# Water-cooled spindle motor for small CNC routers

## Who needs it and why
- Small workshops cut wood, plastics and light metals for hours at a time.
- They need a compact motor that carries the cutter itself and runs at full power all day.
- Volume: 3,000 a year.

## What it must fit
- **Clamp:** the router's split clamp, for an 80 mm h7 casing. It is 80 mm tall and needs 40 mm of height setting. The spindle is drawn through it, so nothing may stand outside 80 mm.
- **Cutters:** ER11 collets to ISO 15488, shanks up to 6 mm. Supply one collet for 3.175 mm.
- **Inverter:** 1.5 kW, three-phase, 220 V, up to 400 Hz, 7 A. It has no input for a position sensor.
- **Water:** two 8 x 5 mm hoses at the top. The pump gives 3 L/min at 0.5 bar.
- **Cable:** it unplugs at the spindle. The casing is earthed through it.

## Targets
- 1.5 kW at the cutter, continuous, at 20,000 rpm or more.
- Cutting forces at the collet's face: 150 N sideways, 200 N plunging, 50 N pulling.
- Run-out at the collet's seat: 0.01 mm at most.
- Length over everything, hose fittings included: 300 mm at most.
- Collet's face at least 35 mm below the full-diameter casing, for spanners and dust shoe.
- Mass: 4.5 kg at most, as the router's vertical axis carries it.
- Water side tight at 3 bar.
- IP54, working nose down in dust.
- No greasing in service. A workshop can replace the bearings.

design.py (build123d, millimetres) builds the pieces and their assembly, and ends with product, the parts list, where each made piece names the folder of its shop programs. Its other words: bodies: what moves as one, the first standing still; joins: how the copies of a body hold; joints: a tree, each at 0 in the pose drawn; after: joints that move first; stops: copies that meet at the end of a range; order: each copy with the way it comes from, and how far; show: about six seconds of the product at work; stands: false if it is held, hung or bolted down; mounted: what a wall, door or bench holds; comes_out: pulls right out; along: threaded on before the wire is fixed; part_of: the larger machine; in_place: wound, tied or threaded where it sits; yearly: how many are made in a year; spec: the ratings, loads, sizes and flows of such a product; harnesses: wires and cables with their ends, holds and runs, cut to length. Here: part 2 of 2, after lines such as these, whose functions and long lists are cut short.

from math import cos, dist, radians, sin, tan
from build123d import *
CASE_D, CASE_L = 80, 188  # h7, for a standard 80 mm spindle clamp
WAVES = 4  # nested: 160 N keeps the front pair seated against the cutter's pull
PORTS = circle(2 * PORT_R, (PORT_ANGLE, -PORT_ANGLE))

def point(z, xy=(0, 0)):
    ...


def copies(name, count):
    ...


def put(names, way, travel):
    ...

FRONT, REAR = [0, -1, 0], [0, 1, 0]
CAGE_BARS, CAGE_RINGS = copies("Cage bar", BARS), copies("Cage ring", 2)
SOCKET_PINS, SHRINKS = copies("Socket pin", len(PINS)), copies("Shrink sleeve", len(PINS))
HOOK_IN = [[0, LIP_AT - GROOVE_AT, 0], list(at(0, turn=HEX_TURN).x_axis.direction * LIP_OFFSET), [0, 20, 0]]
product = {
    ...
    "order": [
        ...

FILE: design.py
        put(["Sleeve-1"], REAR, 150),  # warm, against the rim; the jacket is then leak tested, and ground outside
        {"group": "rotor", "steps": [
            {"put": ["Rotor core-1"]}, put(CAGE_BARS, REAR, 80), put(CAGE_RINGS[:1], FRONT, 10), put(CAGE_RINGS[1:], REAR, 10)]},
        {"group": "shaft", "steps": [  # all three bearings are a fifth full of spindle grease
            {"put": ["Shaft-1"]}, put(["@rotor"], REAR, 130), put(["Front housing-1"], FRONT, 70),
            *[put([f"Front bearing outer ring-{k}", f"Front bearing inner ring-{k}"], FRONT, 65) for k in (1, 2)],
            put(["Seal ring-1"], FRONT, 45), put(["Locknut-1"], FRONT, 40)]},
        put(["@shaft"], FRONT, 155), put(copies("Flange screw", 4), FRONT, 30),  # a pilot rod in the tail's thread guides it through the stator
        put(["Front cover-1"], FRONT, 45), put(copies("Cover screw", 4), FRONT, 20),
        *[put([name], REAR, 15) for name in copies("Wave washer", WAVES)], put(["Spring spacer-1"], REAR, 15),
        put(["Rear bearing outer ring-1", "Rear bearing inner ring-1"], REAR, 15),  # drawn on by the same thread, so that no ball takes the force
        put(["Shaft bolt-1"], REAR, 15), put(["Rear cover-1"], REAR, 10), put(copies("Rear cover screw", 3), REAR, 15),
        put(["Toothed washer-1"], REAR, 5), put(["Earth screw-1"], REAR, 20),  # through the earth lead's crimped ring lug, into the rear bush
        {"group": "cap", "steps": [
            {"put": ["Rear cap-1"]}, put(copies("Sealing ring", 2), REAR, 10), put(["Hose fitting-1"], REAR, 15), put(["Hose fitting-2"], REAR, 15),
            put(copies("Port O-ring", 2), FRONT, 5)]},
        put(["@cap"], REAR, 20), put(copies("Cap screw", 4), REAR, 65), put(["Socket gasket-1"], REAR, 35),  # over the four leads
        {"group": "socket", "steps": [  # soldered in a holder behind the cap; the sleeves wait on the leads, then slide over the cups
            {"put": ["Socket shell-1", "Socket insert-1", *SOCKET_PINS]}, put(SHRINKS, FRONT, 10)]},
        put(["@socket"], REAR, 45), put(copies("Socket screw", 4), REAR, 40),  # half a turn on the way in coils the slack
        put(copies("Hose nut", 2), REAR, 15),
        {"group": "chuck", "steps": [{"put": ["Collet nut-1"]}, {"put": ["Collet-1"], "path": HOOK_IN}]},
        put(["@chuck"], FRONT, 20),
    ],
    "show": [{"move": {"unscrew": 360 * 7}, "seconds": 1.5}, {"move": {"unscrew": 0}, "seconds": 1.5},
             {"move": {"spin": 3600}, "seconds": 3, "steady": True}],
    "stands": False, "mounted": ["Sleeve-1"], "part_of": "CNC router",
    "spec": {
        "volts": 220, "watts": 1500, "ip": 54, "size": [CASE_D, 264, CASE_D],
        "grams": 4100,
        "mates": [["Shaft-1", "ER11 chuck"], ["Collet-1", "ER11 collet"], ["Collet nut-1", "ER11 nut"], ["Sleeve-1", "spindle clamp 80"],
                  ["Shaft-1", "shaft seat 7003"], ["Front housing-1", "housing seat 7003"], ["Rear bush-1", "housing seat 7000"]],
        "loads": [{"on": "Collet-1", "newtons": 150, "way": [1, 0, 0]}, {"on": "Collet-1", "newtons": 200, "way": REAR},
                  {"on": "Collet-1", "newtons": 50, "way": FRONT}, {"joint": "spin", "newton_metres": 0.6}, {"in": "Sleeve-1", "bar": 3}],
        "flows": [{"of": "water", "bar": 3, "bore": 4, "in": point(CASE_L + 30, PORTS[0]), "out": point(CASE_L + 30, PORTS[1])}],
    },
}
